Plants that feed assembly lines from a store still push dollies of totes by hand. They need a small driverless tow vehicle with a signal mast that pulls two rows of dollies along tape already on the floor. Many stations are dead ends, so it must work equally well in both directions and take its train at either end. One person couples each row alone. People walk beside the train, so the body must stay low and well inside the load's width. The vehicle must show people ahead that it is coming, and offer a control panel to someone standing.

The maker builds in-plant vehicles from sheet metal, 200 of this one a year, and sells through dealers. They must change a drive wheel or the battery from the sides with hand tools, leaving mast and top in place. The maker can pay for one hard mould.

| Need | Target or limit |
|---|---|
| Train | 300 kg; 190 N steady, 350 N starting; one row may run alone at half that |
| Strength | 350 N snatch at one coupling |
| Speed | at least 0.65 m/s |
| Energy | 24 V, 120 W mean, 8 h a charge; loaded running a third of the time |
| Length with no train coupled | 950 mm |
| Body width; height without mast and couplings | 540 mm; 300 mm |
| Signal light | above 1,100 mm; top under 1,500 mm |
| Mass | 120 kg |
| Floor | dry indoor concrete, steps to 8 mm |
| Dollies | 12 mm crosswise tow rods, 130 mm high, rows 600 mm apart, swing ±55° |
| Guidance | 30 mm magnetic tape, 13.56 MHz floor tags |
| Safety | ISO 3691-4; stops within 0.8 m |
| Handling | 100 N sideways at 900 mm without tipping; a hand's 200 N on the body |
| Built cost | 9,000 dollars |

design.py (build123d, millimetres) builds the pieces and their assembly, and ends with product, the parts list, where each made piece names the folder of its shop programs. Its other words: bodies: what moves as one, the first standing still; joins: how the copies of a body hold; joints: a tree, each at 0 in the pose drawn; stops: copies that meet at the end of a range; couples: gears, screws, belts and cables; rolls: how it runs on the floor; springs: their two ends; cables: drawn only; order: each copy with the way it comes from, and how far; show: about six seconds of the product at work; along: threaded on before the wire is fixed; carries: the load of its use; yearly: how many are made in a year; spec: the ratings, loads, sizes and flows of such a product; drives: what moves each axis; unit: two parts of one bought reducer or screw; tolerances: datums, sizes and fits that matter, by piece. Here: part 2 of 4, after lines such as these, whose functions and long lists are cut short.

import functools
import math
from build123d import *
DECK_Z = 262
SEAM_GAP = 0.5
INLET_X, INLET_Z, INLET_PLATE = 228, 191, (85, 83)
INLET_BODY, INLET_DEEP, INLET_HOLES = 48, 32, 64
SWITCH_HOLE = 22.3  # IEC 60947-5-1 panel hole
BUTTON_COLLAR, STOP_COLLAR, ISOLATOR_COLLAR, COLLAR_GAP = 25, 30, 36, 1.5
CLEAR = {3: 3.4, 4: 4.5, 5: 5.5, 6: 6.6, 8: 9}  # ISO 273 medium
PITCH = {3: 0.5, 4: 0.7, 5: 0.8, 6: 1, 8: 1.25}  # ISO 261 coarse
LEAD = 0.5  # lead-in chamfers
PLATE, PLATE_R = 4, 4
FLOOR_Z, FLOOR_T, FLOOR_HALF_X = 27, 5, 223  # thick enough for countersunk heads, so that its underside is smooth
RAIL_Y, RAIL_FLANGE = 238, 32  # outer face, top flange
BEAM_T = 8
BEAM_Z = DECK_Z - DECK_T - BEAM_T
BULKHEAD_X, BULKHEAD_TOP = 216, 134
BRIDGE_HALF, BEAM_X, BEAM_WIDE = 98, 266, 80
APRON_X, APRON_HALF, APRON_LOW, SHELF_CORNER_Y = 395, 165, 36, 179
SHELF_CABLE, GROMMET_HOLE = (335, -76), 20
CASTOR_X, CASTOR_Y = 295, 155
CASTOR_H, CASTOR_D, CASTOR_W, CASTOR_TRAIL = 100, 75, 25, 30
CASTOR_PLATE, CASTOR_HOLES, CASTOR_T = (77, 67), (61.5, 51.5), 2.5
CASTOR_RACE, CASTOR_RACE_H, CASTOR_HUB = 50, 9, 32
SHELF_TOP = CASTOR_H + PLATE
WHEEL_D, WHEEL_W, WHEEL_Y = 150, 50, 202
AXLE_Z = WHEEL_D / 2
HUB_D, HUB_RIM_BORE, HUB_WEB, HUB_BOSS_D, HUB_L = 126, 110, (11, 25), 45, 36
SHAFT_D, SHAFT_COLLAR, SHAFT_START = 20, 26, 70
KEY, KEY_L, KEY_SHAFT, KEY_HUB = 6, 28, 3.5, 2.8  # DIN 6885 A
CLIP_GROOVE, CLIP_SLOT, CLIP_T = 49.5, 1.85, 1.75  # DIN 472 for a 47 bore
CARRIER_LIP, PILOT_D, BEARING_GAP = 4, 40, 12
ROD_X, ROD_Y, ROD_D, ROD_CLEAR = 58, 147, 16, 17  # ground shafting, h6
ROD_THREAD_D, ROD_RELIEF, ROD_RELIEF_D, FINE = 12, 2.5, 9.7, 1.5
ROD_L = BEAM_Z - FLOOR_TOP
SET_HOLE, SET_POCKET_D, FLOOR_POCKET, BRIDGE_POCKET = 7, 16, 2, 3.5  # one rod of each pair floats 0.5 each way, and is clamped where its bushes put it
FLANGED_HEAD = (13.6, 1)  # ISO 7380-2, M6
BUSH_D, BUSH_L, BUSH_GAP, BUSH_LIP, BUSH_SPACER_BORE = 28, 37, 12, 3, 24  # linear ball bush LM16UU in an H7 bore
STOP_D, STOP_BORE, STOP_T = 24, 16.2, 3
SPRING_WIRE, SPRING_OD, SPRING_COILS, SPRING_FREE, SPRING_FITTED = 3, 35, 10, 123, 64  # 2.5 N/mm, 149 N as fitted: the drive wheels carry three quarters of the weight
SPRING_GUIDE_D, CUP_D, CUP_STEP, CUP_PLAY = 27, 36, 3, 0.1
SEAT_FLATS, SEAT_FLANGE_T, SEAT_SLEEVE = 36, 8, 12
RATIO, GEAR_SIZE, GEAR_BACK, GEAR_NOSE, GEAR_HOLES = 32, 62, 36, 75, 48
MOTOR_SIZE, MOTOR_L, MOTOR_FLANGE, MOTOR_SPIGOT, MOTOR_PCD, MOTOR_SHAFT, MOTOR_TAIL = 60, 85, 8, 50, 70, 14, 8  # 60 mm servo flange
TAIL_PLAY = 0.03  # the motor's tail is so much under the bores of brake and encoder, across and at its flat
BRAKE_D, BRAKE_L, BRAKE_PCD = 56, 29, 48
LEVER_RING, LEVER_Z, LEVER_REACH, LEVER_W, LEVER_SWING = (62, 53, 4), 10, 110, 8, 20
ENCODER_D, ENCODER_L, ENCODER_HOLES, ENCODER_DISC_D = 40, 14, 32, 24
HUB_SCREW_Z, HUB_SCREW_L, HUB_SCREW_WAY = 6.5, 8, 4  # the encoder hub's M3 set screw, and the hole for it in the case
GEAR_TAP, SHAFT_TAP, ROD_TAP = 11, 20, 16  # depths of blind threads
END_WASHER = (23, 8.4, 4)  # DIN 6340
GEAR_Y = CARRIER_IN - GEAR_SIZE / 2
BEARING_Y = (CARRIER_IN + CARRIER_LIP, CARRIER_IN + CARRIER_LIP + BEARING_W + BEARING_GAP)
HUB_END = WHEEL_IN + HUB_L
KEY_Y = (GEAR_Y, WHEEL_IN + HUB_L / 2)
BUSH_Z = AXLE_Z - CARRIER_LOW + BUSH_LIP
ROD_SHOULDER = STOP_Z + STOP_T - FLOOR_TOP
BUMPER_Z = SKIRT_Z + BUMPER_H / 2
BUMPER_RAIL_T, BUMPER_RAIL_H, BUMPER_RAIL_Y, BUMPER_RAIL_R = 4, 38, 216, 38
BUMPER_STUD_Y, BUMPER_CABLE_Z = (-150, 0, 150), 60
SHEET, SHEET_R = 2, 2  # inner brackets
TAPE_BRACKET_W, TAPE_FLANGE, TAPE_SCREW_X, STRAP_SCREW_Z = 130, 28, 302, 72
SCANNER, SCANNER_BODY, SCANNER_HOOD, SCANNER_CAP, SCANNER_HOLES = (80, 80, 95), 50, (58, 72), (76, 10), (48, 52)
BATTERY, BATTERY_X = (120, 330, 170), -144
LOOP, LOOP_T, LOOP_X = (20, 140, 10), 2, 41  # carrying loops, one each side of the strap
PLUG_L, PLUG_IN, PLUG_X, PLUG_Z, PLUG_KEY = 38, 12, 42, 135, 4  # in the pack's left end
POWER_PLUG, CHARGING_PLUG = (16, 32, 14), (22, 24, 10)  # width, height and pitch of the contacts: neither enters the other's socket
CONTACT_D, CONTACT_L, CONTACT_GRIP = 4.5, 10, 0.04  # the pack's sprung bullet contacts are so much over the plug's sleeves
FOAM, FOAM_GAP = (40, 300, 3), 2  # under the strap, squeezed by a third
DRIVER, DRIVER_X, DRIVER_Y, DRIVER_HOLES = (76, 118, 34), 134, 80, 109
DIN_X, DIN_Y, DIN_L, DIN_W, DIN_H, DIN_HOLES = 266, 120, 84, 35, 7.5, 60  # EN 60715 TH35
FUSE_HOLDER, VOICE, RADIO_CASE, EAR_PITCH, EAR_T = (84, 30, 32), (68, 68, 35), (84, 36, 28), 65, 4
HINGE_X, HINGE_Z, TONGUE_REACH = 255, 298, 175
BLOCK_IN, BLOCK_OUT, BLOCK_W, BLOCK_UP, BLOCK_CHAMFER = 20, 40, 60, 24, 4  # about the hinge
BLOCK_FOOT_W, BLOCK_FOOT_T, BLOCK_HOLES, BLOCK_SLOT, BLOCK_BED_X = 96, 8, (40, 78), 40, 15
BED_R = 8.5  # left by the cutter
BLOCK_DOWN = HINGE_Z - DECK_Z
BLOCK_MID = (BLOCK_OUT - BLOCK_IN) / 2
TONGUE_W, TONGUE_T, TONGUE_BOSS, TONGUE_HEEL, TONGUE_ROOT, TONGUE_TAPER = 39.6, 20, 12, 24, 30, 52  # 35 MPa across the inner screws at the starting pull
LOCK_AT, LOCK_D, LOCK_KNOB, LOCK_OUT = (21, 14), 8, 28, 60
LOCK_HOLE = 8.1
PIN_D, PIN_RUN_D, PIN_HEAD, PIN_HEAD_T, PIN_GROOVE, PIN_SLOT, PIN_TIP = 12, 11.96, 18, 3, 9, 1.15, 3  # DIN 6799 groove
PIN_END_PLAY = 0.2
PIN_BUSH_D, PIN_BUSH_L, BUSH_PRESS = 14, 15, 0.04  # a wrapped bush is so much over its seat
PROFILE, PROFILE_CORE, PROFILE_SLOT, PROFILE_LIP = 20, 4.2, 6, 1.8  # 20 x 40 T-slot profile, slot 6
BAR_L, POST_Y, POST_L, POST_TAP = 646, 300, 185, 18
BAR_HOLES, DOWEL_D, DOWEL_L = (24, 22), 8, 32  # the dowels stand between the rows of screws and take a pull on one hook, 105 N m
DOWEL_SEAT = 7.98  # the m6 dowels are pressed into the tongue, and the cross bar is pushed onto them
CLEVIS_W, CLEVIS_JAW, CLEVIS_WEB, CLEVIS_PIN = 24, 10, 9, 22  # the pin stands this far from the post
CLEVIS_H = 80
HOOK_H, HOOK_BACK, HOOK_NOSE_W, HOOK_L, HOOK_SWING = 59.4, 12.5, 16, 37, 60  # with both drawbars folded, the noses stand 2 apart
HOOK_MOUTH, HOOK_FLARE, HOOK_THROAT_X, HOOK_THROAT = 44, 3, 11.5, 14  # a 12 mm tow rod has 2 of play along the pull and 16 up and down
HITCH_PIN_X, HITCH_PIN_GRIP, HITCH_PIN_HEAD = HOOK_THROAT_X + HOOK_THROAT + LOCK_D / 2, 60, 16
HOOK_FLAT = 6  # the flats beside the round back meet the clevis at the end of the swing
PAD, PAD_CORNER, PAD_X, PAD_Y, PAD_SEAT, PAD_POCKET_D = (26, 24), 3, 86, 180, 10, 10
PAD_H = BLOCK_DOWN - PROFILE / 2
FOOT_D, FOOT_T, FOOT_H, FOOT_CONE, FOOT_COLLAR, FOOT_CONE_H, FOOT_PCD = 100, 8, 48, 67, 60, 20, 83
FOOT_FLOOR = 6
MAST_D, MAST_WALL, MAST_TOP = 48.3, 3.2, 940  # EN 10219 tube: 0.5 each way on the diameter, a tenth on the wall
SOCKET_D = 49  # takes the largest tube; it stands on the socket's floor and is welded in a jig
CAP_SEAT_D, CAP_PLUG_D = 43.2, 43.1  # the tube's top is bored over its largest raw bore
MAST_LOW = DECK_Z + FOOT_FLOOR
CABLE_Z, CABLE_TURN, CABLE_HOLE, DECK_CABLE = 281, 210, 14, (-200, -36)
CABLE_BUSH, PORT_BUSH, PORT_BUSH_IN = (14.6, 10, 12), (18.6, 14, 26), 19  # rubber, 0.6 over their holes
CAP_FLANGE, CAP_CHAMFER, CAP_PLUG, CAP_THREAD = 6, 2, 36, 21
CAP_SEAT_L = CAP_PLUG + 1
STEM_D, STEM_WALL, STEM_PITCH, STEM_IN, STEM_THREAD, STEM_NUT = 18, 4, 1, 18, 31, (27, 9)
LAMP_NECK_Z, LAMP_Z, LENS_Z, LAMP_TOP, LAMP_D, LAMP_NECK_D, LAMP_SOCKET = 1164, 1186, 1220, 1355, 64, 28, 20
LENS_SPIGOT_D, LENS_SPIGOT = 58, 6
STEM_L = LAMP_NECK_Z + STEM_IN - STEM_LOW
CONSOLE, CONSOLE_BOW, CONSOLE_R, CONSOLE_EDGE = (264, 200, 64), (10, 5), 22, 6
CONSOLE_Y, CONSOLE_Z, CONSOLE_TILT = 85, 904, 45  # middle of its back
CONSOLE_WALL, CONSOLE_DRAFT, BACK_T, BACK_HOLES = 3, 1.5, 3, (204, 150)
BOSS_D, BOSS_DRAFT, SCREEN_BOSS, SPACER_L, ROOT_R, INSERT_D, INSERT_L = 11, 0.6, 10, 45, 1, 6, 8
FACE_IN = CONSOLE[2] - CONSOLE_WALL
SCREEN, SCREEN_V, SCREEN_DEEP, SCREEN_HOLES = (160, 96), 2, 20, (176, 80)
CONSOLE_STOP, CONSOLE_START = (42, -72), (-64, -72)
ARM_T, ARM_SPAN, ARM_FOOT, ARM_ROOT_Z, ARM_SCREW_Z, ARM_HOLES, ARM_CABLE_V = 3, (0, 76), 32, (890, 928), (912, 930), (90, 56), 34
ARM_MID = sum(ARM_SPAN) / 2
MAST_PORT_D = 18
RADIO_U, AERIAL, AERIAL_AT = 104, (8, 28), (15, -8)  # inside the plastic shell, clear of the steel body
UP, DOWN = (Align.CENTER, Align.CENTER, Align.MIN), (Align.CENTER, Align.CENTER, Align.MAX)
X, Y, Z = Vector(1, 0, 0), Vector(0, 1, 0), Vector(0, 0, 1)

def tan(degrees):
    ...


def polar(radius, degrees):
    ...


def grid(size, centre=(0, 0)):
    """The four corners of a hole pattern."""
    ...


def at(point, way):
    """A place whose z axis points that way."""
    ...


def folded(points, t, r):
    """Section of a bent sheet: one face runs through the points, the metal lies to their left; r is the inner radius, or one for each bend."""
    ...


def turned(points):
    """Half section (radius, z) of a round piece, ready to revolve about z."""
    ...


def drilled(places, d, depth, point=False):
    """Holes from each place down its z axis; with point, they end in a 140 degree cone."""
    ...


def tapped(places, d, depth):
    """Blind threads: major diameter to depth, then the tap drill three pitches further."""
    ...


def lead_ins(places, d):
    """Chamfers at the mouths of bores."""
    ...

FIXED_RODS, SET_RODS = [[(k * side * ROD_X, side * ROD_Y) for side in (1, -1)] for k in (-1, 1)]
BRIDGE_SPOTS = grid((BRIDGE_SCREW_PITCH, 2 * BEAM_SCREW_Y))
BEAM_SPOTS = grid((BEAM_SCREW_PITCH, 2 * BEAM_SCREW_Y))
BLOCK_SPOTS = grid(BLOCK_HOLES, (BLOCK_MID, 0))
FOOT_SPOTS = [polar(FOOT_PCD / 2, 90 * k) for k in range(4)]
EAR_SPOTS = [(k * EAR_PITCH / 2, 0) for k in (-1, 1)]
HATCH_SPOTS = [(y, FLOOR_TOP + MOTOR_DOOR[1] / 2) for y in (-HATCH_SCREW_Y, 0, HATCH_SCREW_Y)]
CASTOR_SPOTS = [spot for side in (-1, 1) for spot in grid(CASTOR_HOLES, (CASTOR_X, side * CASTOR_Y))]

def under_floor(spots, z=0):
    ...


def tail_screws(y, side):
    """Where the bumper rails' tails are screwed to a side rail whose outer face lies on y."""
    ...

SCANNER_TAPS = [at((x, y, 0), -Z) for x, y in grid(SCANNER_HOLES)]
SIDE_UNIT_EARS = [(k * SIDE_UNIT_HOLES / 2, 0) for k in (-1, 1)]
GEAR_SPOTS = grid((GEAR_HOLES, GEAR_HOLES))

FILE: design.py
def make_guide_rod():
    """Screwed to the floor and to the bridge; the bump stop's nut on its shoulder holds it while that is done.
    Countersunk screws locate one rod of a pair. The other is set to the carrier: its foot is clamped with the carrier down, and its head last of all."""
    r, top, relief = ROD_D / 2, ROD_THREAD_D / 2, ROD_RELIEF_D / 2
    with BuildPart() as rod:
        revolve(turned([(0, 0), (r - 1, 0), (r, 1), (r, ROD_SHOULDER), (relief, ROD_SHOULDER), (relief, ROD_SHOULDER + ROD_RELIEF), (top, ROD_SHOULDER + ROD_RELIEF),
                        (top, ROD_L - 1), (top - 1, ROD_L), (0, ROD_L)]), Axis.Z)
        add(tapped([Pos(0, 0, ROD_L), at((0, 0, 0), -Z)], 6, ROD_TAP), mode=Mode.SUBTRACT)
    return rod.part


def make_bush_spacer():
    return ring(BUSH_D - 2 * CUP_PLAY, BUSH_SPACER_BORE, BUSH_GAP - CUP_PLAY)


def make_spring_cup():
    """Under the spring, which holds it down: it shuts the bushes in, and meets the bump stop. z = 0 is the carrier's top."""
    bore, spigot, guide = ROD_CLEAR / 2, BUSH_D / 2 - CUP_PLAY, SPRING_GUIDE_D / 2
    with BuildPart() as cup:
        revolve(turned([(bore, -CUP_STEP), (spigot - LEAD, -CUP_STEP), (spigot, LEAD - CUP_STEP), (spigot, 0), (CUP_D / 2, 0), (CUP_D / 2, CUP_STEP), (guide, CUP_STEP),
                        (guide, 2 * CUP_STEP - LEAD), (guide - LEAD, 2 * CUP_STEP), (bore, 2 * CUP_STEP)]), Axis.Z)
    return cup.part


def make_spring():
    return ring(SPRING_OD, SPRING_OD - 2 * SPRING_WIRE, SPRING_FITTED)


def make_spring_seat():
    """A nut that sets the spring's preload, from 30 N more to 60 N less; its sleeve reaches the rod's thread while the spring is still free."""
    bore, sleeve = ROD_THREAD_D / 2, SPRING_GUIDE_D / 2
    with BuildPart() as seat:
        revolve(turned([(bore, -SEAT_SLEEVE), (sleeve - LEAD, -SEAT_SLEEVE), (sleeve, LEAD - SEAT_SLEEVE), (sleeve, 0), (SEAT_FLATS, 0), (SEAT_FLATS, SEAT_FLANGE_T),
                        (bore, SEAT_FLANGE_T)]), Axis.Z)
        with BuildSketch():
            RegularPolygon(SEAT_FLATS / 2, 6, major_radius=False)
        extrude(amount=SPRING_FITTED, both=True, mode=Mode.INTERSECT)
    return seat.part


def make_stop_washer():
    return ring(STOP_D, STOP_BORE, STOP_T)


# ================================================================ drawbar, drawn folded about its hinge; +x is outward
def make_hinge_block():
    with BuildPart() as block:
        with BuildSketch(Plane.XZ) as cheek:
            with Locations((BLOCK_MID, BLOCK_UP)):
                Rectangle(BLOCK_IN + BLOCK_OUT, BLOCK_UP + BLOCK_DOWN, align=(Align.CENTER, Align.MAX))
            Circle(PIN_D / 2, mode=Mode.SUBTRACT)
            with Locations(LOCK_AT):
                Circle(LOCK_HOLE / 2, mode=Mode.SUBTRACT)
        extrude(amount=BLOCK_W / 2, both=True)
        chamfer(block.edges().filter_by(Axis.Y).group_by(Axis.Z)[-1], BLOCK_CHAMFER)
        with BuildSketch(Plane.XZ):  # the slot; swung out, the tongue lies on its bed
            Polygon((-BLOCK_IN, BLOCK_FOOT_T - BLOCK_DOWN), (BLOCK_BED_X, BLOCK_FOOT_T - BLOCK_DOWN), (BLOCK_BED_X, -TONGUE_BOSS), (BLOCK_OUT, -TONGUE_BOSS),
                    (BLOCK_OUT, BLOCK_UP), (-BLOCK_IN, BLOCK_UP), align=None)
        extrude(amount=BLOCK_SLOT / 2, both=True, mode=Mode.SUBTRACT)
        fillet(block.edges().filter_by(Axis.Z).filter_by_position(Axis.X, BLOCK_BED_X - 1, BLOCK_BED_X + 1).filter_by(lambda e: e.length > 12), BED_R)
        with BuildSketch(Plane.XY.offset(-BLOCK_DOWN)):
            with Locations((BLOCK_MID, 0)):
                Rectangle(BLOCK_IN + BLOCK_OUT, BLOCK_FOOT_W)
            with Locations(*BLOCK_SPOTS):
                Circle(CLEAR[8] / 2, mode=Mode.SUBTRACT)
        extrude(amount=BLOCK_FOOT_T)
        for (x, z), d in (((0, 0), PIN_D), (LOCK_AT, LOCK_HOLE)):
            add(lead_ins([at((x, BLOCK_W / 2, z), Y)], d), mode=Mode.SUBTRACT)
    return block.part


BAR_SPOTS = grid(BAR_HOLES)
DOWEL_SPOTS = [(0, k * BAR_HOLES[1] / 2) for k in (-1, 1)]


def tongue_outline():
    top, low, end = -PROFILE / 2, -PROFILE / 2 - TONGUE_T, -TONGUE_REACH - PROFILE
    with BuildSketch(mode=Mode.PRIVATE) as outline:
        Polygon((TONGUE_BOSS, TONGUE_BOSS), (-TONGUE_ROOT, TONGUE_BOSS), (-TONGUE_TAPER, top), (end, top), (end, low), (-TONGUE_TAPER, low), (-TONGUE_BOSS, -TONGUE_HEEL),
                (TONGUE_BOSS, -5), align=None)
        fillet(outline.vertices().sort_by_distance((TONGUE_BOSS, TONGUE_BOSS))[0], TONGUE_BOSS)
        for z in (top, low):
            fillet(outline.vertices().sort_by_distance((-TONGUE_TAPER, z))[0], 20)
        for corner in ((-TONGUE_ROOT, TONGUE_BOSS), (-TONGUE_BOSS, -TONGUE_HEEL), (TONGUE_BOSS, -5)):
            fillet(outline.vertices().sort_by_distance(corner)[0], 6)
    return outline.sketch


def make_tongue():
    with BuildPart() as tongue:
        with BuildSketch(Plane.XZ):
            add(tongue_outline())
            Circle(PIN_BUSH_D / 2, mode=Mode.SUBTRACT)
            with Locations((-LOCK_AT[0], -LOCK_AT[1])):
                Circle(LOCK_HOLE / 2, mode=Mode.SUBTRACT)
        extrude(amount=TONGUE_W / 2, both=True)
        for (x, z), d in (((0, 0), PIN_BUSH_D), (LOCK_AT, LOCK_HOLE)):
            add(lead_ins([at((-x, side * TONGUE_W / 2, -z), Y * side) for side in (-1, 1)], d), mode=Mode.SUBTRACT)
        for spots, d in ((BAR_SPOTS, 6), (DOWEL_SPOTS, DOWEL_SEAT)):
            add(drilled([Pos(x - TONGUE_REACH, y, -PROFILE / 2) for x, y in spots], d, TONGUE_T), mode=Mode.SUBTRACT)
    return tongue.part


def profile_section():
    """20 x 40 T-slot profile, the long side along x."""
    face, mouth = PROFILE / 2, PROFILE_SLOT / 2
    half = [(mouth, face), (mouth, face - PROFILE_LIP), (5.5, face - PROFILE_LIP), (5.5, 6.8), (2.7, 4)]
    with BuildSketch(mode=Mode.PRIVATE) as section:
        RectangleRounded(2 * PROFILE, PROFILE, 1.5)
        with Locations(*[Pos(k * face, 0) * Rot(0, 0, turn) for k in (-1, 1) for turn in (0, 180, -90 * k)]):
            Polygon(*half, *[(-x, y) for x, y in half[::-1]], align=None, mode=Mode.SUBTRACT)
        Polygon((0, -8), (2.7, -6.6), (2.7, -5.2), (5.8, -2.2), (5.8, 2.2), (2.7, 5.2), (2.7, 6.6), (0, 8), (-2.7, 6.6), (-2.7, 5.2), (-5.8, 2.2), (-5.8, -2.2), (-2.7, -5.2), (-2.7, -6.6),
                align=None, mode=Mode.SUBTRACT)
        with GridLocations(PROFILE, 0, 2, 1):
            Circle(PROFILE_CORE / 2, mode=Mode.SUBTRACT)
    return section.sketch


CORES = (-PROFILE / 2, PROFILE / 2)
POST_SPOTS = [(x, side * POST_Y) for side in (1, -1) for x in CORES]
BAR_HOLE_LIST = ((POST_SPOTS, CLEAR[5]), (BAR_SPOTS, CLEAR[6]), (DOWEL_SPOTS, DOWEL_D))


def make_cross_bar():
    with BuildPart() as bar:
        Box(2 * PROFILE, BAR_L, PROFILE)
        for spots, d in BAR_HOLE_LIST:
            add(drilled([Pos(x, y, PROFILE / 2) for x, y in spots], d, PROFILE), mode=Mode.SUBTRACT)
    return bar.part


def make_post():
    with BuildPart() as post:
        extrude(profile_section(), POST_L)
        add(drilled([at((x, 0, z), way) for x in CORES for z, way in ((0, -Z), (POST_L, Z))], 5, POST_TAP), mode=Mode.SUBTRACT)
    return post.part


CLEVIS_PIN_X = -PROFILE - CLEVIS_PIN


def make_clevis():
    """The origin is the middle of the post's end; the jaws open toward the dolly."""
    tip, web, low = CLEVIS_PIN_X - PIN_D, -PROFILE - CLEVIS_WEB, CLEVIS_JAW - CLEVIS_H
    with BuildPart() as clevis:
        with BuildSketch(Plane.XZ):
            Polygon((PROFILE, 0), (PROFILE, CLEVIS_JAW), (tip, CLEVIS_JAW), (tip, 0), (web, 0), (web, low + CLEVIS_JAW), (tip, low + CLEVIS_JAW), (tip, low),
                    (-PROFILE, low), (-PROFILE, 0), align=None)
        extrude(amount=CLEVIS_W / 2, both=True)
        add(drilled([Pos(CLEVIS_PIN_X, 0, CLEVIS_JAW)], PIN_D, CLEVIS_H), mode=Mode.SUBTRACT)
        add(lead_ins([Pos(CLEVIS_PIN_X, 0, CLEVIS_JAW)], PIN_D), mode=Mode.SUBTRACT)
        add(drilled([Pos(x, 0, CLEVIS_JAW) for x in CORES], CLEAR[5], CLEVIS_JAW), mode=Mode.SUBTRACT)
    return clevis.part


HOOK_STOP = HOOK_SWING + math.degrees(math.asin((CLEVIS_PIN - CLEVIS_WEB) / math.hypot(HOOK_BACK, HOOK_FLAT)) - math.atan2(HOOK_BACK, HOOK_FLAT))


def hook_outline():
    """Seen along the pin; the nose points to -x."""
    start = Vector(*polar(HOOK_BACK, HOOK_SWING))
    corner = start + Vector(*polar(HOOK_FLAT, HOOK_SWING + 90))
    half = [(start.X, start.Y), (corner.X, corner.Y), (-HOOK_BACK, HOOK_NOSE_W / 2), (-HOOK_L, HOOK_NOSE_W / 2)]
    with BuildSketch(mode=Mode.PRIVATE) as outline:
        with BuildLine():
            Polyline(*half, *[(x, -y) for x, y in half[::-1]])
            ThreePointArc((start.X, -start.Y), (HOOK_BACK, 0), half[0])
        make_face()
        fillet(outline.vertices().filter_by_position(Axis.X, -HOOK_BACK - 1, 1 - HOOK_BACK), 12)
        fillet(outline.vertices().group_by(Axis.X)[0], 3)
    return outline.sketch


def make_hook():
    """Its flared mouth opens toward the dolly, so each row is coupled by itself with the drawbar locked; the hitch pin shuts the tow rod in."""
    mouth, flare = HOOK_MOUTH / 2, HOOK_FLARE
    with BuildPart() as hook:
        extrude(hook_outline(), HOOK_H, dir=Z)
        with BuildSketch(Plane.XZ):
            with Locations((0, HOOK_H / 2)):
                Polygon((-HOOK_THROAT_X, -mouth), (-HOOK_THROAT_X, mouth), (flare - HOOK_L, mouth), (-HOOK_L, mouth + flare), (-HOOK_L, -mouth - flare), (flare - HOOK_L, -mouth), align=None)
        extrude(amount=HOOK_L, both=True, mode=Mode.SUBTRACT)
        Hole(PIN_BUSH_D / 2)
        with Locations((-HITCH_PIN_X, 0)):
            Hole(LOCK_HOLE / 2)
        add(lead_ins([Pos(0, 0, HOOK_H), at((0, 0, 0), -Z)], PIN_BUSH_D) + lead_ins([at((-HITCH_PIN_X, 0, 0), -Z)], LOCK_HOLE), mode=Mode.SUBTRACT)
    return hook.part


def headed_pin(fork):
    """Through a fork of that width; z = 0 under the head, and an E-clip holds the far end."""
    r, head, groove, grip = PIN_RUN_D / 2, PIN_HEAD / 2, PIN_GROOVE / 2, fork + PIN_END_PLAY
    length = grip + PIN_SLOT + PIN_TIP
    with BuildPart() as pin:
        revolve(turned([(0, -length), (r - 1, -length), (r, 1 - length), (r, -grip - PIN_SLOT), (groove, -grip - PIN_SLOT), (groove, -grip), (r, -grip), (r, 0),
                        (head, 0), (head, PIN_HEAD_T - LEAD), (head - LEAD, PIN_HEAD_T), (0, PIN_HEAD_T)]), Axis.Z)
    return pin.part


def make_pin():
    return headed_pin(BLOCK_W)


def make_hook_pin():
    return headed_pin(CLEVIS_H)


def make_rest_pad():
    with BuildPart() as pad:
        with BuildSketch():
            RectangleRounded(*PAD, PAD_CORNER)
        extrude(amount=PAD_H)
        with Locations((0, 0, PAD_H)):
            CounterBoreHole(CLEAR[5] / 2, PAD_POCKET_D / 2, PAD_H - PAD_SEAT)
    return pad.part


# ================================================================ mast
ON_CONSOLE = Plane((0, CONSOLE_Y, CONSOLE_Z), x_dir=-X, z_dir=(0, *polar(1, 90 - CONSOLE_TILT))).location
CABLE_WAY = Vector(*polar(1, CABLE_TURN))
PORT_N = ARM_CABLE_V / tan(CONSOLE_TILT) - CONSOLE_Y / math.sin(math.radians(CONSOLE_TILT))  # where the way out of the console meets the mast's axis
MAST_PORT = ON_CONSOLE * Pos(0, ARM_CABLE_V, PORT_N)


def foot_outline():
    return [(FOOT_D / 2, 0), (FOOT_D / 2, FOOT_T - 1), (FOOT_D / 2 - 1, FOOT_T), (FOOT_CONE / 2, FOOT_T), (FOOT_COLLAR / 2, FOOT_T + FOOT_CONE_H),
            (FOOT_COLLAR / 2, FOOT_H - 6), (FOOT_COLLAR / 2 - 3, FOOT_H)]


def make_mast_foot():
    socket = SOCKET_D / 2
    with BuildPart() as foot:
        revolve(turned([(MAST_D / 2 - MAST_WALL, 0), *foot_outline(), (socket + LEAD, FOOT_H), (socket, FOOT_H - LEAD), (socket, FOOT_FLOOR), (MAST_D / 2 - MAST_WALL, FOOT_FLOOR)]), Axis.Z)
        add(drilled([Pos(x, y, FOOT_T) for x, y in FOOT_SPOTS], CLEAR[8], FOOT_T), mode=Mode.SUBTRACT)
        add(drilled([at(CABLE_WAY * FOOT_CONE / 2 + Z * (CABLE_Z - DECK_Z), CABLE_WAY)], CABLE_HOLE, FOOT_CONE / 2), mode=Mode.SUBTRACT)
    return foot.part


def mast_holes():
    """Place on the tube, diameter and depth of each hole."""
    holes = [(at((side * MAST_D / 2, 0, z), X * side), CLEAR[6], 2 * MAST_WALL) for side in (-1, 1) for z in ARM_SCREW_Z]
    holes += [(at(CABLE_WAY * MAST_D / 2 + Z * CABLE_Z, CABLE_WAY), CABLE_HOLE, 2 * MAST_WALL), (MAST_PORT * Pos(0, 0, PORT_BUSH_IN + PORT_BUSH[2]), MAST_PORT_D, PORT_BUSH[2])]
    return [(Pos(0, 0, -MAST_LOW) * place, d, depth) for place, d, depth in holes]


def make_mast_tube():
    top = Pos(0, 0, MAST_TOP - MAST_LOW)
    with BuildPart() as tube:
        add(ring(MAST_D, MAST_D - 2 * MAST_WALL, MAST_TOP - MAST_LOW))
        add(drilled([top], CAP_SEAT_D, CAP_SEAT_L) + lead_ins([top], CAP_SEAT_D), mode=Mode.SUBTRACT)
        for place, d, depth in mast_holes():
            add(drilled([place], d, depth), mode=Mode.SUBTRACT)
    return tube.part


def make_mast_cap():
    """z = 0 is the top of the tube; its plug takes the threads of the console's screws."""
    plug, core, end = CAP_PLUG_D / 2, (STEM_D - STEM_PITCH) / 2, CAP_FLANGE - CAP_THREAD
    with BuildPart() as cap:
        revolve(turned([(core, -CAP_PLUG), (plug - 1, -CAP_PLUG), (plug, 1 - CAP_PLUG), (plug, 0), (MAST_D / 2, 0), (MAST_D / 2, CAP_FLANGE - CAP_CHAMFER), (MAST_D / 2 - CAP_CHAMFER, CAP_FLANGE),
                        (STEM_D / 2, CAP_FLANGE), (STEM_D / 2, end), (core, end)]), Axis.Z)
        add(drilled([at((side * plug, 0, z - MAST_TOP), X * side) for side in (-1, 1) for z in ARM_SCREW_Z], 6, plug), mode=Mode.SUBTRACT)
    return cap.part


def make_lamp_stem():
    return ring(STEM_D, STEM_D - 2 * STEM_WALL, STEM_L)


def console_outline(inset):
    """Slightly bowed sides and round corners."""
    u, v = CONSOLE[0] / 2 - inset, CONSOLE[1] / 2 - inset
    a, b = u - CONSOLE_BOW[0], v - CONSOLE_BOW[1]
    with BuildSketch(mode=Mode.PRIVATE) as outline:
        with BuildLine():
            for k in (-1, 1):
                ThreePointArc((k * a, -k * b), (k * u, 0), (k * a, k * b))
                ThreePointArc((k * a, k * b), (0, k * v), (-k * a, k * b))
        make_face()
        fillet(outline.vertices(), CONSOLE_R - inset)
    return outline.sketch


BACK_SPOTS, SCREEN_SPOTS, ARM_SPOTS = grid(BACK_HOLES), grid(SCREEN_HOLES, (0, SCREEN_V)), grid(ARM_HOLES, (0, ARM_MID))
RADIO_SPOTS = [(RADIO_U, v) for v, _ in EAR_SPOTS]
BOSSES = ((BACK_SPOTS, BACK_T + SPACER_L), (SCREEN_SPOTS, FACE_IN - SCREEN_BOSS))

def console_body(wall):
    """The console's outside (wall 0) or the room in it."""
    with BuildPart(mode=Mode.PRIVATE) as body:
        extrude(console_outline(wall), CONSOLE[2] - wall, dir=Z, taper=CONSOLE_DRAFT)
        fillet(body.edges().group_by(Axis.Z)[-1], CONSOLE_EDGE - wall)
    return body.part


def make_console_shell():
    lean, tip, core = tan(BOSS_DRAFT), BOSS_D / 2, INSERT_D / 2
    with BuildPart() as shell:
        add(console_body(0) - console_body(CONSOLE_WALL))
        for spots, low in BOSSES:  # cored bosses for heat-set inserts
            root, seat = tip + (FACE_IN - low) * lean, low + INSERT_L
            with BuildPart(mode=Mode.PRIVATE) as boss:
                revolve(turned([(core, low), (tip, low), (root, FACE_IN), (root + 2 * ROOT_R, FACE_IN), (root + 2 * ROOT_R, FACE_IN + 1), (0, FACE_IN + 1), (0, FACE_IN),
                                (core - (FACE_IN - seat) * lean, FACE_IN), (core, seat)]), Axis.Z)
                fillet([edge for edge in boss.edges().filter_by(GeomType.CIRCLE) if abs(edge.arc_center.Z - FACE_IN) < 0.01 and edge.radius < root + 0.01], ROOT_R)
            with Locations(*spots):
                add(boss.part)
        with BuildSketch(Plane.XY.offset(CONSOLE[2])):
            with Locations((0, SCREEN_V)):
                RectangleRounded(SCREEN[0] + 1, SCREEN[1] + 1, 2)
            with Locations(CONSOLE_STOP, CONSOLE_START):
                Circle(SWITCH_HOLE / 2)
        extrude(amount=-CONSOLE_WALL - ROOT_R, mode=Mode.SUBTRACT)
    return shell.part


def make_console_back():
    with BuildPart() as back:
        with BuildSketch():
            add(console_outline(CONSOLE_WALL + SEAM_GAP))
            for spots, d in ((BACK_SPOTS, CLEAR[5]), (ARM_SPOTS, CLEAR[5]), (RADIO_SPOTS, CLEAR[4]), ([(0, ARM_CABLE_V)], GROMMET_HOLE)):
                with Locations(*spots):
                    Circle(d / 2, mode=Mode.SUBTRACT)
        extrude(amount=BACK_T)
    return back.part


ARM_HALF = MAST_D / 2 + ARM_T


def make_left_arm():
    """One of two angles beside the mast, in the console's coordinates."""
    low, high, *screws = [(ON_CONSOLE.inverse() * Pos(0, 0, z)).position for z in (*ARM_ROOT_Z, *ARM_SCREW_Z)]
    edge, neck, toe = 12, -4 * ARM_T, -MAST_D / 2 - ARM_FOOT
    cheek = [(ARM_SPAN[0], 0), (ARM_SPAN[0], neck), (low.Y - edge, low.Z - edge), (low.Y + edge / 2, low.Z - edge), (high.Y + edge, high.Z - edge / 2), (high.Y + edge, high.Z + edge),
             (ARM_SPAN[1], neck), (ARM_SPAN[1], 0)]
    with BuildPart() as arm:
        extrude(Plane.XZ * folded([(-MAST_D / 2, -CONSOLE_Y), (-MAST_D / 2, 0), (toe, 0)], ARM_T, ARM_T), CONSOLE[1], both=True)
        with BuildSketch(Plane.YZ) as side:
            Polygon(*cheek, align=None)
            fillet(side.vertices().filter_by_position(Axis.Y, -CONSOLE_Y, neck - 1), 6)
            with Locations(*[(p.Y, p.Z) for p in screws]):
                Circle(CLEAR[6] / 2, mode=Mode.SUBTRACT)
        extrude(amount=toe, mode=Mode.INTERSECT)
        add(drilled([Pos(x, y) for x, y in ARM_SPOTS if x < 0], CLEAR[5], ARM_T), mode=Mode.SUBTRACT)
    return arm.part


def make_right_arm():
    return mirror(make_left_arm(), Plane.YZ)


# ================================================================ standard parts
def ring(outside, bore, length):
    with BuildPart(mode=Mode.PRIVATE) as part:
        Cylinder(outside / 2, length, align=UP)
        Hole(bore / 2)
    return part.part


CAP_HEADS = {3: (5.5, 2.5), 4: (7, 3), 5: (8.5, 4), 6: (10, 5), 8: (13, 6)}  # head diameter, key
BUTTON_HEADS = {3: (5.7, 2), 4: (7.6, 2.5), 5: (9.5, 3), 6: (10.5, 4), 8: (14, 5)}


@functools.cache
def screw(standard, d, length):
    tip = [(0, -length), (d / 2 - 0.5, -length), (d / 2, 0.5 - length)]
    with BuildPart(mode=Mode.PRIVATE) as part:
        if standard == "ISO4762":
            (head, key), top = CAP_HEADS[d], d
            revolve(turned([*tip, (d / 2, 0), (head / 2, 0), (head / 2, 0.9 * d), (head / 2 - 0.1 * d, top), (0, top)]), Axis.Z)
        elif standard == "ISO7380":
            (head, key), top = BUTTON_HEADS[d], 0.55 * d
            with BuildSketch(Plane.XZ):
                with BuildLine():
                    Polyline((0.4 * d, top), (0, top), *tip, (d / 2, 0), (head / 2, 0), (head / 2, 0.08 * d))
                    RadiusArc((0.4 * d, top), (head / 2, 0.08 * d), d)
                make_face()
            revolve(axis=Axis.Z)
        else:  # ISO 10642
            key, top = BUTTON_HEADS[d][1], 0
            revolve(turned([*tip, (d / 2, -0.62 * d), (1.12 * d, 0), (0, 0)]), Axis.Z)
        with BuildSketch(Plane.XY.offset(top)):
            RegularPolygon(key / 2, 6, major_radius=False)
        extrude(amount=-0.4 * d, mode=Mode.SUBTRACT)
    return part.part


@functools.cache
def nut(d, flats, high):
    with BuildPart(mode=Mode.PRIVATE) as part:
        with BuildSketch():
            RegularPolygon(flats / 2, 6, major_radius=False)
            Circle(d / 2, mode=Mode.SUBTRACT)
        extrude(amount=high)
    return part.part


LOCK_NUTS = {3: (5.5, 2.4, 1.6), 4: (7, 3.2, 1.8), 5: (8, 4.7, 1.5), 6: (10, 5.2, 1.8), 8: (13, 6.8, 2.4)}  # ISO 10511: flats, thread, collar


def lock_nut(d):
    flats, high, collar = LOCK_NUTS[d]
    with BuildPart() as part:
        add(nut(d, flats, high))
        revolve(turned([(d / 2, high), (0.47 * flats, high), (0.4 * flats, high + collar), (d / 2, high + collar)]), Axis.Z)  # holds the nylon ring
    return part.part


def make_flange_nut():
    # DIN 6923 M6; the teeth under its flange are left out
    with BuildPart() as part:
        add(nut(6, 10, 6))
        revolve(turned([(3, 0), (7.1, 0), (7.1, 1.1), (5, 2), (3, 2)]), Axis.Z)
    return part.part


def make_setting_screw():
    with BuildPart() as part:
        add(screw("ISO7380", 6, 16))
        add(ring(FLANGED_HEAD[0], 6, FLANGED_HEAD[1]))
    return part.part


def make_hub_screw():
    with BuildPart() as part:
        Cylinder(3 / 2, HUB_SCREW_L, align=DOWN)
        chamfer(part.edges().group_by(Axis.Z)[0], 0.36)
        with BuildSketch():
            RegularPolygon(1.5 / 2, 6, major_radius=False)
        extrude(amount=-3, mode=Mode.SUBTRACT)
    return part.part


def make_dowel():
    with BuildPart() as dowel:
        Cylinder(DOWEL_D / 2, DOWEL_L, align=UP)
        chamfer(dowel.edges().filter_by(GeomType.CIRCLE), 0.8)
    return dowel.part


def make_ball_bush():
    with BuildPart() as bush:
        Cylinder(BUSH_D / 2, BUSH_L, align=UP)
        chamfer(bush.edges().filter_by(GeomType.CIRCLE), LEAD)
        Hole(ROD_D / 2 + 0.02)
        add(drilled([Pos(0, 0, BUSH_L), at((0, 0, 0), -Z)], 23.2, 0.8), mode=Mode.SUBTRACT)  # the seals lie a little inside the sleeve
    return bush.part


def standoff(d, flats, high, stud):
    pitch = PITCH[d]
    with BuildPart() as part:
        Cylinder(0.59 * flats, high, align=UP)
        chamfer(part.edges().filter_by(GeomType.CIRCLE), 0.08 * flats)
        with BuildSketch():
            RegularPolygon(flats / 2, 6, major_radius=False, rotation=30)
        extrude(amount=high, mode=Mode.INTERSECT)
        with Locations((0, 0, high)):
            Cylinder(d / 2, 2 * d, align=DOWN, mode=Mode.SUBTRACT)
        Cylinder(d / 2 - 0.65 * pitch, 1.5 * pitch, align=DOWN)  # undercut
        with Locations((0, 0, -1.5 * pitch)):
            Cylinder(d / 2, stud - 1.5 * pitch, align=DOWN)
        chamfer(part.edges().group_by(Axis.Z)[0], 0.6 * pitch)
    return part.part


def make_clinch_stud():
    with BuildPart() as stud:
        Cylinder(5 / 2, 15, align=UP)
    return stud.part


def make_insert():
    with BuildPart() as insert:
        Cylinder(INSERT_D / 2, INSERT_L, align=DOWN)
        Hole(5 / 2)
    return insert.part


def make_e_clip():
    with BuildPart() as clip:
        add(ring(18.5, PIN_GROOVE, 1.1))
        Box(18.5, 0.85 * PIN_GROOVE, 3, align=(Align.MIN, Align.CENTER, Align.CENTER), mode=Mode.SUBTRACT)
    return clip.part


def make_circlip():
    with BuildPart() as clip:
        with BuildSketch():
            Circle(CLIP_GROOVE / 2)
            with Locations((0, -0.9)):
                Circle(CLIP_GROOVE / 2 - 3.5, mode=Mode.SUBTRACT)
            with Locations((-6, -20.5), (6, -20.5)):  # lugs
                Circle(2.8)
                Circle(1.25, mode=Mode.SUBTRACT)
            Rectangle(7.3, CLIP_GROOVE, align=(Align.CENTER, Align.MAX), mode=Mode.SUBTRACT)
        extrude(amount=CLIP_T)
    return clip.part


def make_key():
    with BuildPart() as key:
        with BuildSketch():
            SlotOverall(KEY_L, KEY)
        extrude(amount=KEY)
    return key.part


def grommet(panel, lip):
    hole = GROMMET_HOLE / 2
    with BuildPart() as part:
        revolve(turned([(7.5, 2), (7.5, -panel - 2), (hole + lip, -panel - 2), (hole + lip, -panel), (hole, -panel), (hole, 0), (12.5, 0), (12.5, 2)]), Axis.Z)
    return part.part


def make_lock_pin():
    # the two balls that lock it behind the far cheek are left out
    knob = LOCK_KNOB / 2
    with BuildPart() as pin:
        revolve(turned([(0, -BLOCK_W - 8), (3, -BLOCK_W - 8), (LOCK_D / 2 - 0.02, -BLOCK_W - 7), (LOCK_D / 2 - 0.02, 0), (7, 0), (7, 14), (knob, 20), (knob, 32), (knob - 4, 36),
                        (4, 36), (4, 40), (0, 40)]), Axis.Z)
    return pin.part


def make_hitch_pin():
    # a ball lock pin; the two balls that lock it behind the far jaw are left out
    r, head, tip = LOCK_D / 2 - 0.02, HITCH_PIN_HEAD / 2, -HITCH_PIN_GRIP - 8
    with BuildPart() as pin:
        revolve(turned([(0, tip), (r - 1, tip), (r, tip + 1), (r, 0), (6, 0), (6, 12), (head, 14), (head, 18), (3, 18), (3, 22), (0, 22)]), Axis.Z)
    return pin.part


CASTOR_CROWN, CASTOR_AXLE = -CASTOR_T - CASTOR_RACE_H, Vector(-CASTOR_TRAIL, 0, CASTOR_D / 2 - CASTOR_H)


def make_castor_plate():
    with BuildPart() as plate:
        with BuildSketch():
            RectangleRounded(*CASTOR_PLATE, 6)
            with GridLocations(*CASTOR_HOLES, 2, 2):
                Circle(8.2 / 2, mode=Mode.SUBTRACT)
        extrude(amount=-CASTOR_T)
        rivet = CASTOR_CROWN - CASTOR_T - 0.2
        revolve(turned([(0, rivet - 2), (7, rivet - 2), (7, rivet), (5, rivet), (5, -6.8), (23, -6.8), (18, -CASTOR_T), (0, -CASTOR_T)]), Axis.Z)  # upper race and king pin
    return plate.part


def make_castor_fork():
    wide = CASTOR_HUB / 2 + CASTOR_T
    with BuildPart() as fork:
        extrude(Plane.YZ * folded([(wide, -CASTOR_H), (wide, CASTOR_CROWN), (-wide, CASTOR_CROWN), (-wide, -CASTOR_H)], CASTOR_T, 3), CASTOR_D, both=True)
        with BuildSketch(Plane.XZ):
            with Locations((CASTOR_AXLE.X, CASTOR_AXLE.Z)):
                Circle(10)
            with Locations((0, CASTOR_CROWN - CASTOR_RACE_H / 2)):
                Rectangle(CASTOR_RACE, CASTOR_RACE_H)
            make_hull()
        extrude(amount=CASTOR_D, both=True, mode=Mode.INTERSECT)
        with Locations((0, 0, CASTOR_CROWN)):  # lower race
            Cone(CASTOR_RACE / 2, 23, CASTOR_RACE_H / 2, align=UP)
            Cylinder(5.1, 2 * CASTOR_RACE_H, mode=Mode.SUBTRACT)
        with Locations(at(CASTOR_AXLE, Y)):
            Cylinder(4, 2 * wide + 10)
    return fork.part


def make_castor_wheel():
    with BuildPart() as wheel:
        with Locations(at(CASTOR_AXLE, Y)):
            Cylinder(CASTOR_D / 2, CASTOR_W)
        fillet(wheel.edges().filter_by(GeomType.CIRCLE), 4)
        with Locations(*[at(CASTOR_AXLE + Y * side * CASTOR_W / 2, Y) for side in (-1, 1)]):  # dished sides
            Cylinder(0.38 * CASTOR_D, 0.06 * CASTOR_W, mode=Mode.SUBTRACT)
            Cylinder(0.33 * CASTOR_D, 0.6 * CASTOR_W, mode=Mode.SUBTRACT)
        with Locations(at(CASTOR_AXLE, Y)):
            Cylinder(9.2, CASTOR_HUB - 0.4)
            Cylinder(4.1, 2 * CASTOR_HUB, mode=Mode.SUBTRACT)
    return wheel.part


# ================================================================ bought units
MOTOR_SPOTS = [polar(MOTOR_PCD / 2, 45 + 90 * k) for k in range(4)]
BRAKE_SPOTS = [polar(BRAKE_PCD / 2, 120 * k) for k in range(3)]
ENCODER_SPOTS = [(0, k * ENCODER_HOLES / 2) for k in (-1, 1)]
ON_GEAR = Plane((GEAR_NOSE, 0, 0), x_dir=Y, z_dir=X).location  # the motor's flange
TAIL_FLAT = 3.5
ON_FLAT = at((TAIL_FLAT - TAIL_PLAY, 0, HUB_SCREW_Z), X)  # in the encoder: where the set screw's tip bears
HUB_TAP = at((ENCODER_DISC_D / 2, 0, HUB_SCREW_Z), X)


def make_wheel_hub():
    """The cast-iron centre of the drive wheel; z = 0 is its inboard face."""
    r, boss, under, rim = SHAFT_D / 2, HUB_BOSS_D / 2, HUB_RIM_BORE / 2, HUB_D / 2
    near, far = HUB_WEB
    with BuildPart() as hub:
        revolve(turned([(r + LEAD, 0), (boss, 0), (boss, near), (under, near), (under, 0), (rim, 0), (rim, WHEEL_W), (under, WHEEL_W), (under, far), (boss, far), (boss, HUB_L),
                        (r, HUB_L), (r, LEAD)]), Axis.Z)
        Box(r + KEY_HUB, KEY, 2 * WHEEL_W, align=(Align.MIN, Align.CENTER, Align.CENTER), mode=Mode.SUBTRACT)
    return hub.part


def make_tyre():
    with BuildPart() as tyre:
        Cylinder(WHEEL_D / 2, WHEEL_W, align=UP)
        fillet(tyre.edges().filter_by(GeomType.CIRCLE), 4)
        Hole(HUB_D / 2)
    return tyre.part


def output_section(play):
    half = GEAR_SIZE / 2
    return [(0, -half), (15 + play, -half), (15 + play, -5 - play), (22 + play, -5 - play), (22 + play, 5 + play), (15 + play, 5 + play), (15 + play, half + 3), (0, half + 3)]


def input_section(play):
    return [(0, -52.8 - play), (8 + play, -52.8 - play), (8 + play, -42 - play), (20 + play, -42 - play), (20 + play, -32 + play), (13 + play, -32 + play), (13 + play, -3), (0, -3)]


def make_reducer_case():
    with BuildPart() as case:
        with Locations(((GEAR_NOSE - GEAR_BACK) / 2, 0, 0)):
            Box(GEAR_NOSE + GEAR_BACK, GEAR_SIZE, GEAR_SIZE)
        chamfer(case.edges().filter_by(Axis.Y).group_by(Axis.X)[0], 4)
        with Locations(at((0, GEAR_SIZE / 2, 0), Y)):
            Cylinder(PILOT_D / 2 - 0.02, 3, align=UP)
        revolve(Rot(-90, 0, 0) * turned(output_section(0.1)), Axis.Y, mode=Mode.SUBTRACT)
        revolve(ON_GEAR * turned(input_section(0.1)), Axis.X, mode=Mode.SUBTRACT)
        add(drilled([ON_GEAR], MOTOR_SPIGOT, 3.2), mode=Mode.SUBTRACT)
        add(drilled([ON_GEAR * Pos(*spot) for spot in MOTOR_SPOTS], 5, 11), mode=Mode.SUBTRACT)
        add(drilled([at((x, -GEAR_SIZE / 2, z), -Y) for x, z in GEAR_SPOTS], CLEAR[5], GEAR_SIZE), mode=Mode.SUBTRACT)
    return case.part


def make_reducer_output():
    with BuildPart() as output:
        revolve(turned(output_section(0)), Axis.Z)
        Hole(SHAFT_D / 2)
        Box(SHAFT_D / 2 + KEY_HUB, KEY, 2 * GEAR_SIZE, align=(Align.MIN, Align.CENTER, Align.CENTER), mode=Mode.SUBTRACT)
    return output.part


def make_reducer_input():
    with BuildPart() as pinion:
        revolve(turned(input_section(0)), Axis.Z)
        Cylinder(MOTOR_SHAFT / 2, 31, align=DOWN, mode=Mode.SUBTRACT)
        Box(MOTOR_SHAFT / 2 + 2.3, 5, 31, align=(Align.MIN, Align.CENTER, Align.MAX), mode=Mode.SUBTRACT)
    return pinion.part


def rotor_section(play):
    end, tail = MOTOR_L + BRAKE_L + ENCODER_L - 3, (MOTOR_TAIL - TAIL_PLAY) / 2 + play
    return [(0, -30), (MOTOR_SHAFT / 2 + play, -30), (MOTOR_SHAFT / 2 + play, 18 - play), (15 + play, 18 - play), (15 + play, 68 + play), (tail, 68 + play), (tail, end), (0, end)]


def make_motor_case():
    with BuildPart() as case:
        with BuildSketch():
            RectangleRounded(MOTOR_SIZE, MOTOR_SIZE, 4)
            with Locations(*MOTOR_SPOTS):
                Circle(CLEAR[5] / 2, mode=Mode.SUBTRACT)
        extrude(amount=MOTOR_FLANGE)
        with BuildSketch(Plane.XY.offset(MOTOR_FLANGE)) as body:
            Rectangle(MOTOR_SIZE, MOTOR_SIZE)
            chamfer(body.vertices(), 17.5)
        extrude(amount=MOTOR_L - MOTOR_FLANGE)
        Cylinder(MOTOR_SPIGOT / 2 - 0.02, 2.8, align=DOWN)
        with Locations((-MOTOR_SIZE / 2, 0, MOTOR_L - 25)):  # socket for phases and Hall sensors
            Box(16, 18, 22)
        revolve(turned(rotor_section(0.1)), Axis.Z, mode=Mode.SUBTRACT)
        add(drilled([Pos(x, y, MOTOR_L) for x, y in BRAKE_SPOTS], 3, 8), mode=Mode.SUBTRACT)
    return case.part


def make_motor_rotor():
    with BuildPart() as rotor:
        revolve(turned(rotor_section(0)), Axis.Z)
        with Locations((MOTOR_SHAFT / 2 - 0.5, 0, -17)):  # key
            Box(5, 5, 20)
        with Locations((TAIL_FLAT - TAIL_PLAY, 0, MOTOR_L + 1)):  # flat for brake and encoder
            Box(MOTOR_TAIL, MOTOR_TAIL, MOTOR_L, align=(Align.MIN, Align.CENTER, Align.MIN), mode=Mode.SUBTRACT)
        chamfer(rotor.edges().group_by(Axis.Z)[-1], LEAD)
    return rotor.part


def tail_disc(d, low, high):
    """A disc with a flat in its bore, which slides onto the motor's tail. The brake's floats there, between armature and flange."""
    with BuildPart() as disc:
        with BuildSketch(Plane.XY.offset(low)):
            Circle(d / 2)
            Circle(MOTOR_TAIL / 2, mode=Mode.SUBTRACT)
            with Locations((TAIL_FLAT + 1, 0)):
                Rectangle(2, MOTOR_TAIL)
        extrude(amount=high - low)
    return disc.part


def tail_case(d, length, room, low, high, holes, hole_d):
    with BuildPart() as case:
        revolve(turned([(5, 0), (d / 2, 0), (d / 2, length - 0.5), (d / 2 - 0.5, length), (5, length), (5, high), (room / 2, high), (room / 2, low), (5, low)]), Axis.Z)
        add(drilled([Pos(x, y, length) for x, y in holes], hole_d, length), mode=Mode.SUBTRACT)
    return case.part


def make_brake_body():
    with BuildPart() as body:
        add(tail_case(BRAKE_D, BRAKE_L, 41, 2.9, 8.1, BRAKE_SPOTS, 3.2))
        add(drilled([Pos(x, y, BRAKE_L) for x, y in ENCODER_SPOTS], 3, 8), mode=Mode.SUBTRACT)
        outside, bore, wide = LEVER_RING
        add(Pos(0, 0, LEVER_Z - 0.1) * ring(outside, bore - 0.2, wide + 0.2), mode=Mode.SUBTRACT)  # groove for the lever's ring
        with Locations((1 - bore / 2, 0, LEVER_Z - 1)):  # lug that ends its swing
            Box((outside - bore) / 2 + 1, LEVER_W, wide + 2, align=(Align.MAX, Align.CENTER, Align.MIN))
    return body.part


def make_brake_lever():
    """Its ring turns a cam that lifts the brake and latches past centre; a switch in the brake senses it."""
    outside, bore, wide = LEVER_RING
    with BuildPart() as lever:
        with BuildSketch(Plane.XY.offset(LEVER_Z)):
            Circle(outside / 2)
            with Locations(Rot(0, 0, -LEVER_SWING / 2) * Pos(LEVER_REACH / 2, 0)):
                SlotOverall(LEVER_REACH, LEVER_W)
            Circle(bore / 2, mode=Mode.SUBTRACT)
            for k in range(3):  # room for the lug
                with Locations(Rot(0, 0, -k * LEVER_SWING / 2)):
                    Rectangle(outside, LEVER_W, align=(Align.MAX, Align.CENTER), mode=Mode.SUBTRACT)
        extrude(amount=wide)
    return lever.part


def make_encoder_case():
    with BuildPart() as case:
        add(tail_case(ENCODER_D, ENCODER_L, 25, 3.9, 9.1, ENCODER_SPOTS, 3.2))
        with Locations(ON_FLAT):
            Cylinder(HUB_SCREW_WAY / 2, ENCODER_D / 2, align=UP, mode=Mode.SUBTRACT)
    return case.part


def make_encoder_disc():
    with BuildPart() as disc:
        add(tail_disc(ENCODER_DISC_D, 4, 9))
        add(drilled([HUB_TAP], 3, ENCODER_DISC_D / 2), mode=Mode.SUBTRACT)
    return disc.part


def housing(size, holes=(), hole_d=0.0, ear=0.0, body=None, taps=(), tap_d=0):
    """A closed unit standing on z = 0: with ear, a base plate of that thickness under a smaller body."""
    with BuildPart() as unit:
        with BuildSketch():
            RectangleRounded(*size[:2], 3)
        extrude(amount=ear or size[2])
        if ear:
            with BuildSketch():
                RectangleRounded(*body, 3)
            extrude(amount=size[2])
        chamfer(unit.edges().group_by(Axis.Z)[-1], 1)
        if holes:
            add(drilled([Pos(x, y, size[2]) for x, y in holes], hole_d, size[2]), mode=Mode.SUBTRACT)
        if taps:
            add(drilled(taps, tap_d, 8), mode=Mode.SUBTRACT)
    return unit.part


ON_PACK = [Plane((k * PLUG_X, BATTERY[1] / 2 - PLUG_IN, PLUG_Z), x_dir=X, z_dir=Y).location for k in (-1, 1)]  # power and charging


def make_battery():
    with BuildPart() as pack:
        Box(*BATTERY, align=UP)
        fillet(pack.edges(), 5)
        for k in (-1, 1):
            with BuildSketch(Plane.YZ.offset(k * LOOP_X)):
                with Locations((0, BATTERY[2])):
                    RectangleRounded(LOOP[1], 2 * LOOP[2], 6)
                    RectangleRounded(LOOP[1] - 2 * LOOP_T, 2 * (LOOP[2] - LOOP_T), 4, mode=Mode.SUBTRACT)
            extrude(amount=LOOP[0] / 2, both=True)
        for place, (wide, high, pitch) in zip(ON_PACK, (POWER_PLUG, CHARGING_PLUG)):
            with Locations(place):
                add(pack_plug(wide, high, pitch), mode=Mode.SUBTRACT)
                with GridLocations(0, pitch, 1, 2):
                    Cylinder((CONTACT_D + CONTACT_GRIP) / 2, CONTACT_L, align=UP)
    return pack.part


def pack_plug(wide, high, pitch):
    with BuildPart(mode=Mode.PRIVATE) as plug:
        with BuildSketch() as section:
            Rectangle(wide, high)
            chamfer(section.vertices().group_by(Axis.Y)[0], PLUG_KEY)
        extrude(amount=PLUG_L)
        with GridLocations(0, pitch, 1, 2):
            Cylinder(CONTACT_D / 2, CONTACT_L, align=UP, mode=Mode.SUBTRACT)
    return plug.part


def make_obstacle_sensor():
    """A laser scanner: square body, conical hood and round cap; z = 0 is its base."""
    (cap, cap_high), (low, high), top = SCANNER_CAP, SCANNER_HOOD, SCANNER[2]
    with BuildPart() as scanner:
        add(housing((*SCANNER[:2], SCANNER_BODY), taps=SCANNER_TAPS, tap_d=5))
        revolve(turned([(0, SCANNER_BODY), (low / 2, SCANNER_BODY), (high / 2, top - cap_high), (cap / 2, top - cap_high), (cap / 2, top - 2), (cap / 2 - 2, top), (0, top)]), Axis.Z)
    return scanner.part


def make_driver():
    with BuildPart() as driver:
        add(housing(DRIVER, [(0, k * DRIVER_HOLES / 2) for k in (-1, 1)], CLEAR[4], 4, (DRIVER[0], DRIVER_HOLES - 10)))
        with Locations((0, 0, DRIVER[2])):  # cooling fins
            with GridLocations(8, 0, 8, 1):
                Box(4, DRIVER[1], 12, mode=Mode.SUBTRACT)
    return driver.part


def make_din_rail():
    half = [(DIN_W / 2, DIN_H - 1), (13.5, DIN_H - 1), (13.5, 0)]
    with BuildPart() as rail:
        extrude(Plane.XZ * folded([*[(-x, z) for x, z in half], *half[::-1]], 1, 0.8), DIN_L / 2, both=True)
        with GridLocations(0, DIN_HOLES, 1, 2):
            Hole(CLEAR[4] / 2)
    return rail.part


def din_module(size):
    """z = 0 is the top of the rail; its clip reaches under both lips."""
    with BuildPart() as module:
        with Locations((0, 0, -4)):
            Box(size[0], size[1], 0.7 * size[2] + 4, align=UP)
        Box(size[0] / 2, size[1], size[2], align=UP)
        Box(DIN_W, size[1], 1, align=DOWN, mode=Mode.SUBTRACT)
        Box(DIN_W - 1.2, size[1], 4, align=DOWN, mode=Mode.SUBTRACT)
    return module.part


def make_fuse_holder():
    return housing(FUSE_HOLDER, EAR_SPOTS, CLEAR[4], EAR_T, (50, FUSE_HOLDER[1]))


def side_unit(size):
    return housing(size, SIDE_UNIT_EARS, CLEAR[4], EAR_T, (32, size[1]))


def make_radio():
    with BuildPart() as radio:
        add(housing(RADIO_CASE, EAR_SPOTS, CLEAR[4], EAR_T, (50, RADIO_CASE[1])))
        with Locations((*AERIAL_AT, RADIO_CASE[2])):
            Cylinder(AERIAL[0] / 2, AERIAL[1], align=UP)
    return radio.part


def make_earth_strap():
    with BuildPart() as strap:
        with BuildSketch(Plane.YZ):
            with Locations((0, 8)):
                RectangleRounded(16, STRAP_SCREW_Z + 8, 3, align=(Align.CENTER, Align.MAX))
            Circle(CLEAR[4] / 2, mode=Mode.SUBTRACT)
        extrude(amount=-2)
    return strap.part


def make_battery_pad():
    with BuildPart() as pad:
        Box(*FOAM, align=DOWN)
    return pad.part


def make_charging_inlet():
    """Flush inlet behind a closed flap; z = 0 lies on the panel."""
    with BuildPart() as inlet:
        with BuildSketch():
            RectangleRounded(*INLET_PLATE, 3)
        extrude(amount=6)
        chamfer(inlet.edges().group_by(Axis.Z)[-1], 1)
        with BuildSketch():
            RectangleRounded(INLET_BODY, INLET_BODY, 3)
        extrude(amount=-INLET_DEEP)
        add(drilled([at((x, y, 0), -Z) for x, y in grid((INLET_HOLES, INLET_HOLES))], 4, 5.2), mode=Mode.SUBTRACT)
    return inlet.part


def barrel(collar, high, deep):
    """Body of a 22 mm panel switch; z = 0 is the panel's front."""
    with BuildPart() as body:
        revolve(turned([(0, -deep), (10.5, -deep), (11, 0.5 - deep), (11, 0), (collar / 2, 0), (collar / 2, high - 1), (collar / 2 - 1, high), (0, high)]), Axis.Z)
    return body.part


BUTTON_DEEP, STOP_DEEP, ISOLATOR_NECK, ISOLATOR_BLOCK = 30, 36, 14, (34, 34, 32)


def make_push_button():
    with BuildPart() as button:
        add(barrel(BUTTON_COLLAR, 2.2, BUTTON_DEEP))
        Cylinder(17 / 2, 2.5, align=UP)
    return button.part


def make_stop_head():
    with BuildPart() as head:
        with Locations((0, 0, 10)):
            Cylinder(14, 10, align=UP)
        fillet(head.edges().group_by(Axis.Z)[-1], 5)
        with Locations((0, 0, 5)):
            Cylinder(9, 5, align=UP)
    return head.part


def make_isolator_knob():
    with BuildPart() as knob:
        add(barrel(ISOLATOR_COLLAR, 4, ISOLATOR_NECK))
        with BuildSketch():
            SlotOverall(32, 8)
        extrude(amount=14)
    return knob.part


def make_screen():
    """z = 0 is the glass, flush with the console's face."""
    with BuildPart() as screen:
        with BuildSketch():
            RectangleRounded(*SCREEN, 2)
        extrude(amount=-SCREEN_DEEP)
        with BuildSketch(Plane.XY.offset(-CONSOLE_WALL - SCREEN_BOSS)):
            RectangleRounded(SCREEN_HOLES[0] + 12, SCREEN[1], 2)
            with GridLocations(*SCREEN_HOLES, 2, 2):
                Circle(CLEAR[5] / 2, mode=Mode.SUBTRACT)
        extrude(amount=-2)
    return screen.part


def make_lamp_base():
    """z = 0 is the end of its neck."""
    neck, socket, shoulder, seat, r = LAMP_NECK_D / 2, STEM_D / 2, LAMP_Z - LAMP_NECK_Z, LENS_Z - LAMP_NECK_Z, LAMP_D / 2 - 1
    with BuildPart() as base:
        revolve(turned([(socket, 0), (neck - 2, 0), (neck, 2), (neck, shoulder - 3), (neck + 3, shoulder), (r - 2, shoulder), (r, shoulder + 2), (r, seat), (LENS_SPIGOT_D / 2, seat),
                        (LENS_SPIGOT_D / 2, seat + LENS_SPIGOT), (0, seat + LENS_SPIGOT), (0, LAMP_SOCKET), (socket, LAMP_SOCKET)]), Axis.Z)
    return base.part


def make_lamp_lens():
    with BuildPart() as lens:
        Cylinder(LAMP_D / 2, LAMP_TOP - LENS_Z, align=UP)
        fillet(lens.edges().group_by(Axis.Z)[-1], 6)
        Cylinder(LENS_SPIGOT_D / 2, LAMP_TOP - LENS_Z - 6, align=UP, mode=Mode.SUBTRACT)
    return lens.part


# ================================================================ places; of each pair the first is the front or the left one
ENDS = [Location(), Rot(0, 0, 180)]
REAR = ENDS[1]
CASTORS = [Pos(x, y, CASTOR_H) for x, y in grid((2 * CASTOR_X, 2 * CASTOR_Y))]
CASTOR_BOLTS = [end * Pos(x, y, SHELF_TOP) for end in ENDS for x, y in CASTOR_SPOTS]
CASTOR_NUTS = [end * at((x, y, CASTOR_H - CASTOR_T), -Z) for end in ENDS for x, y in CASTOR_SPOTS]
BEAM_SCREWS = [Pos(x, y, BEAM_Z + BEAM_T) for x, y in BRIDGE_SPOTS + FIXED_RODS] + [end * Pos(BEAM_X + x, y, BEAM_Z + BEAM_T) for end in ENDS for x, y in BEAM_SPOTS]
BEAM_NUTS = [at((place.position.X, place.position.Y, BEAM_Z - PLATE), -Z) for place in BEAM_SCREWS if abs(place.position.Y) > ROD_Y + 1]
HATCHES = [end * Pos(BULKHEAD_X + PLATE / 2, 0) for end in ENDS]
HATCH_SCREWS = [hatch * at((SHEET, y, z), X) for hatch in HATCHES for y, z in HATCH_SPOTS]
TAIL_SCREWS = tail_screws(RAIL_Y, 1) + tail_screws(-RAIL_Y, -1)

AXLES = [side * Plane((0, 0, AXLE_Z), x_dir=X, z_dir=Y).location for side in ENDS]
GEARS = [Pos(0, GEAR_Y, AXLE_Z), Pos(0, -GEAR_Y, AXLE_Z) * Rot(180, 0, 0)]
MOTORS = [gear * ON_GEAR for gear in GEARS]
BRAKES = [motor * Pos(0, 0, MOTOR_L) for motor in MOTORS]
ENCODERS = [brake * Pos(0, 0, BRAKE_L) for brake in BRAKES]
ROD_PLACES = [side * Pos(x, ROD_Y) for side in ENDS for x in (-ROD_X, ROD_X)]
SETTING_SCREWS = under_floor(SET_RODS, FLOOR_Z + FLOOR_POCKET) + [Pos(x, y, BEAM_Z + BEAM_T - BRIDGE_POCKET) for x, y in SET_RODS]
BUSHES = [rod * Pos(0, 0, BUSH_Z + k * (BUSH_L + BUSH_GAP)) for k in range(2) for rod in ROD_PLACES]  # the four lower ones first
BEARINGS = [axle * Pos(0, 0, y) for axle in AXLES for y in BEARING_Y]
KEYS = [axle * Plane((SHAFT_D / 2 - KEY_SHAFT, 0, y), x_dir=Z, z_dir=X).location for axle in AXLES for y in KEY_Y]
GEAR_SCREWS = [gear * at((x, -GEAR_SIZE / 2, z), -Y) for gear in GEARS for x, z in GEAR_SPOTS]
MOTOR_SCREWS = [motor * Pos(x, y, MOTOR_FLANGE) for motor in MOTORS for x, y in MOTOR_SPOTS]
BRAKE_SCREWS = [brake * Pos(x, y, BRAKE_L) for brake in BRAKES for x, y in BRAKE_SPOTS]
ENCODER_SCREWS = [encoder * Pos(x, y, ENCODER_L) for encoder in ENCODERS for x, y in ENCODER_SPOTS]
HUB_SCREWS = [encoder * ON_FLAT * Pos(0, 0, HUB_SCREW_L) for encoder in ENCODERS]
WHEEL_SCREWS = [axle * Pos(0, 0, HUB_END + END_WASHER[2]) for axle in AXLES]

STUDS = [end * at((APRON_X + BUMPER_RAIL_T, y, BUMPER_Z), -X) for end in ENDS for y in BUMPER_STUD_Y]
STUD_NUTS = [stud * Pos(0, 0, BUMPER_RAIL_T + PLATE) for stud in STUDS]
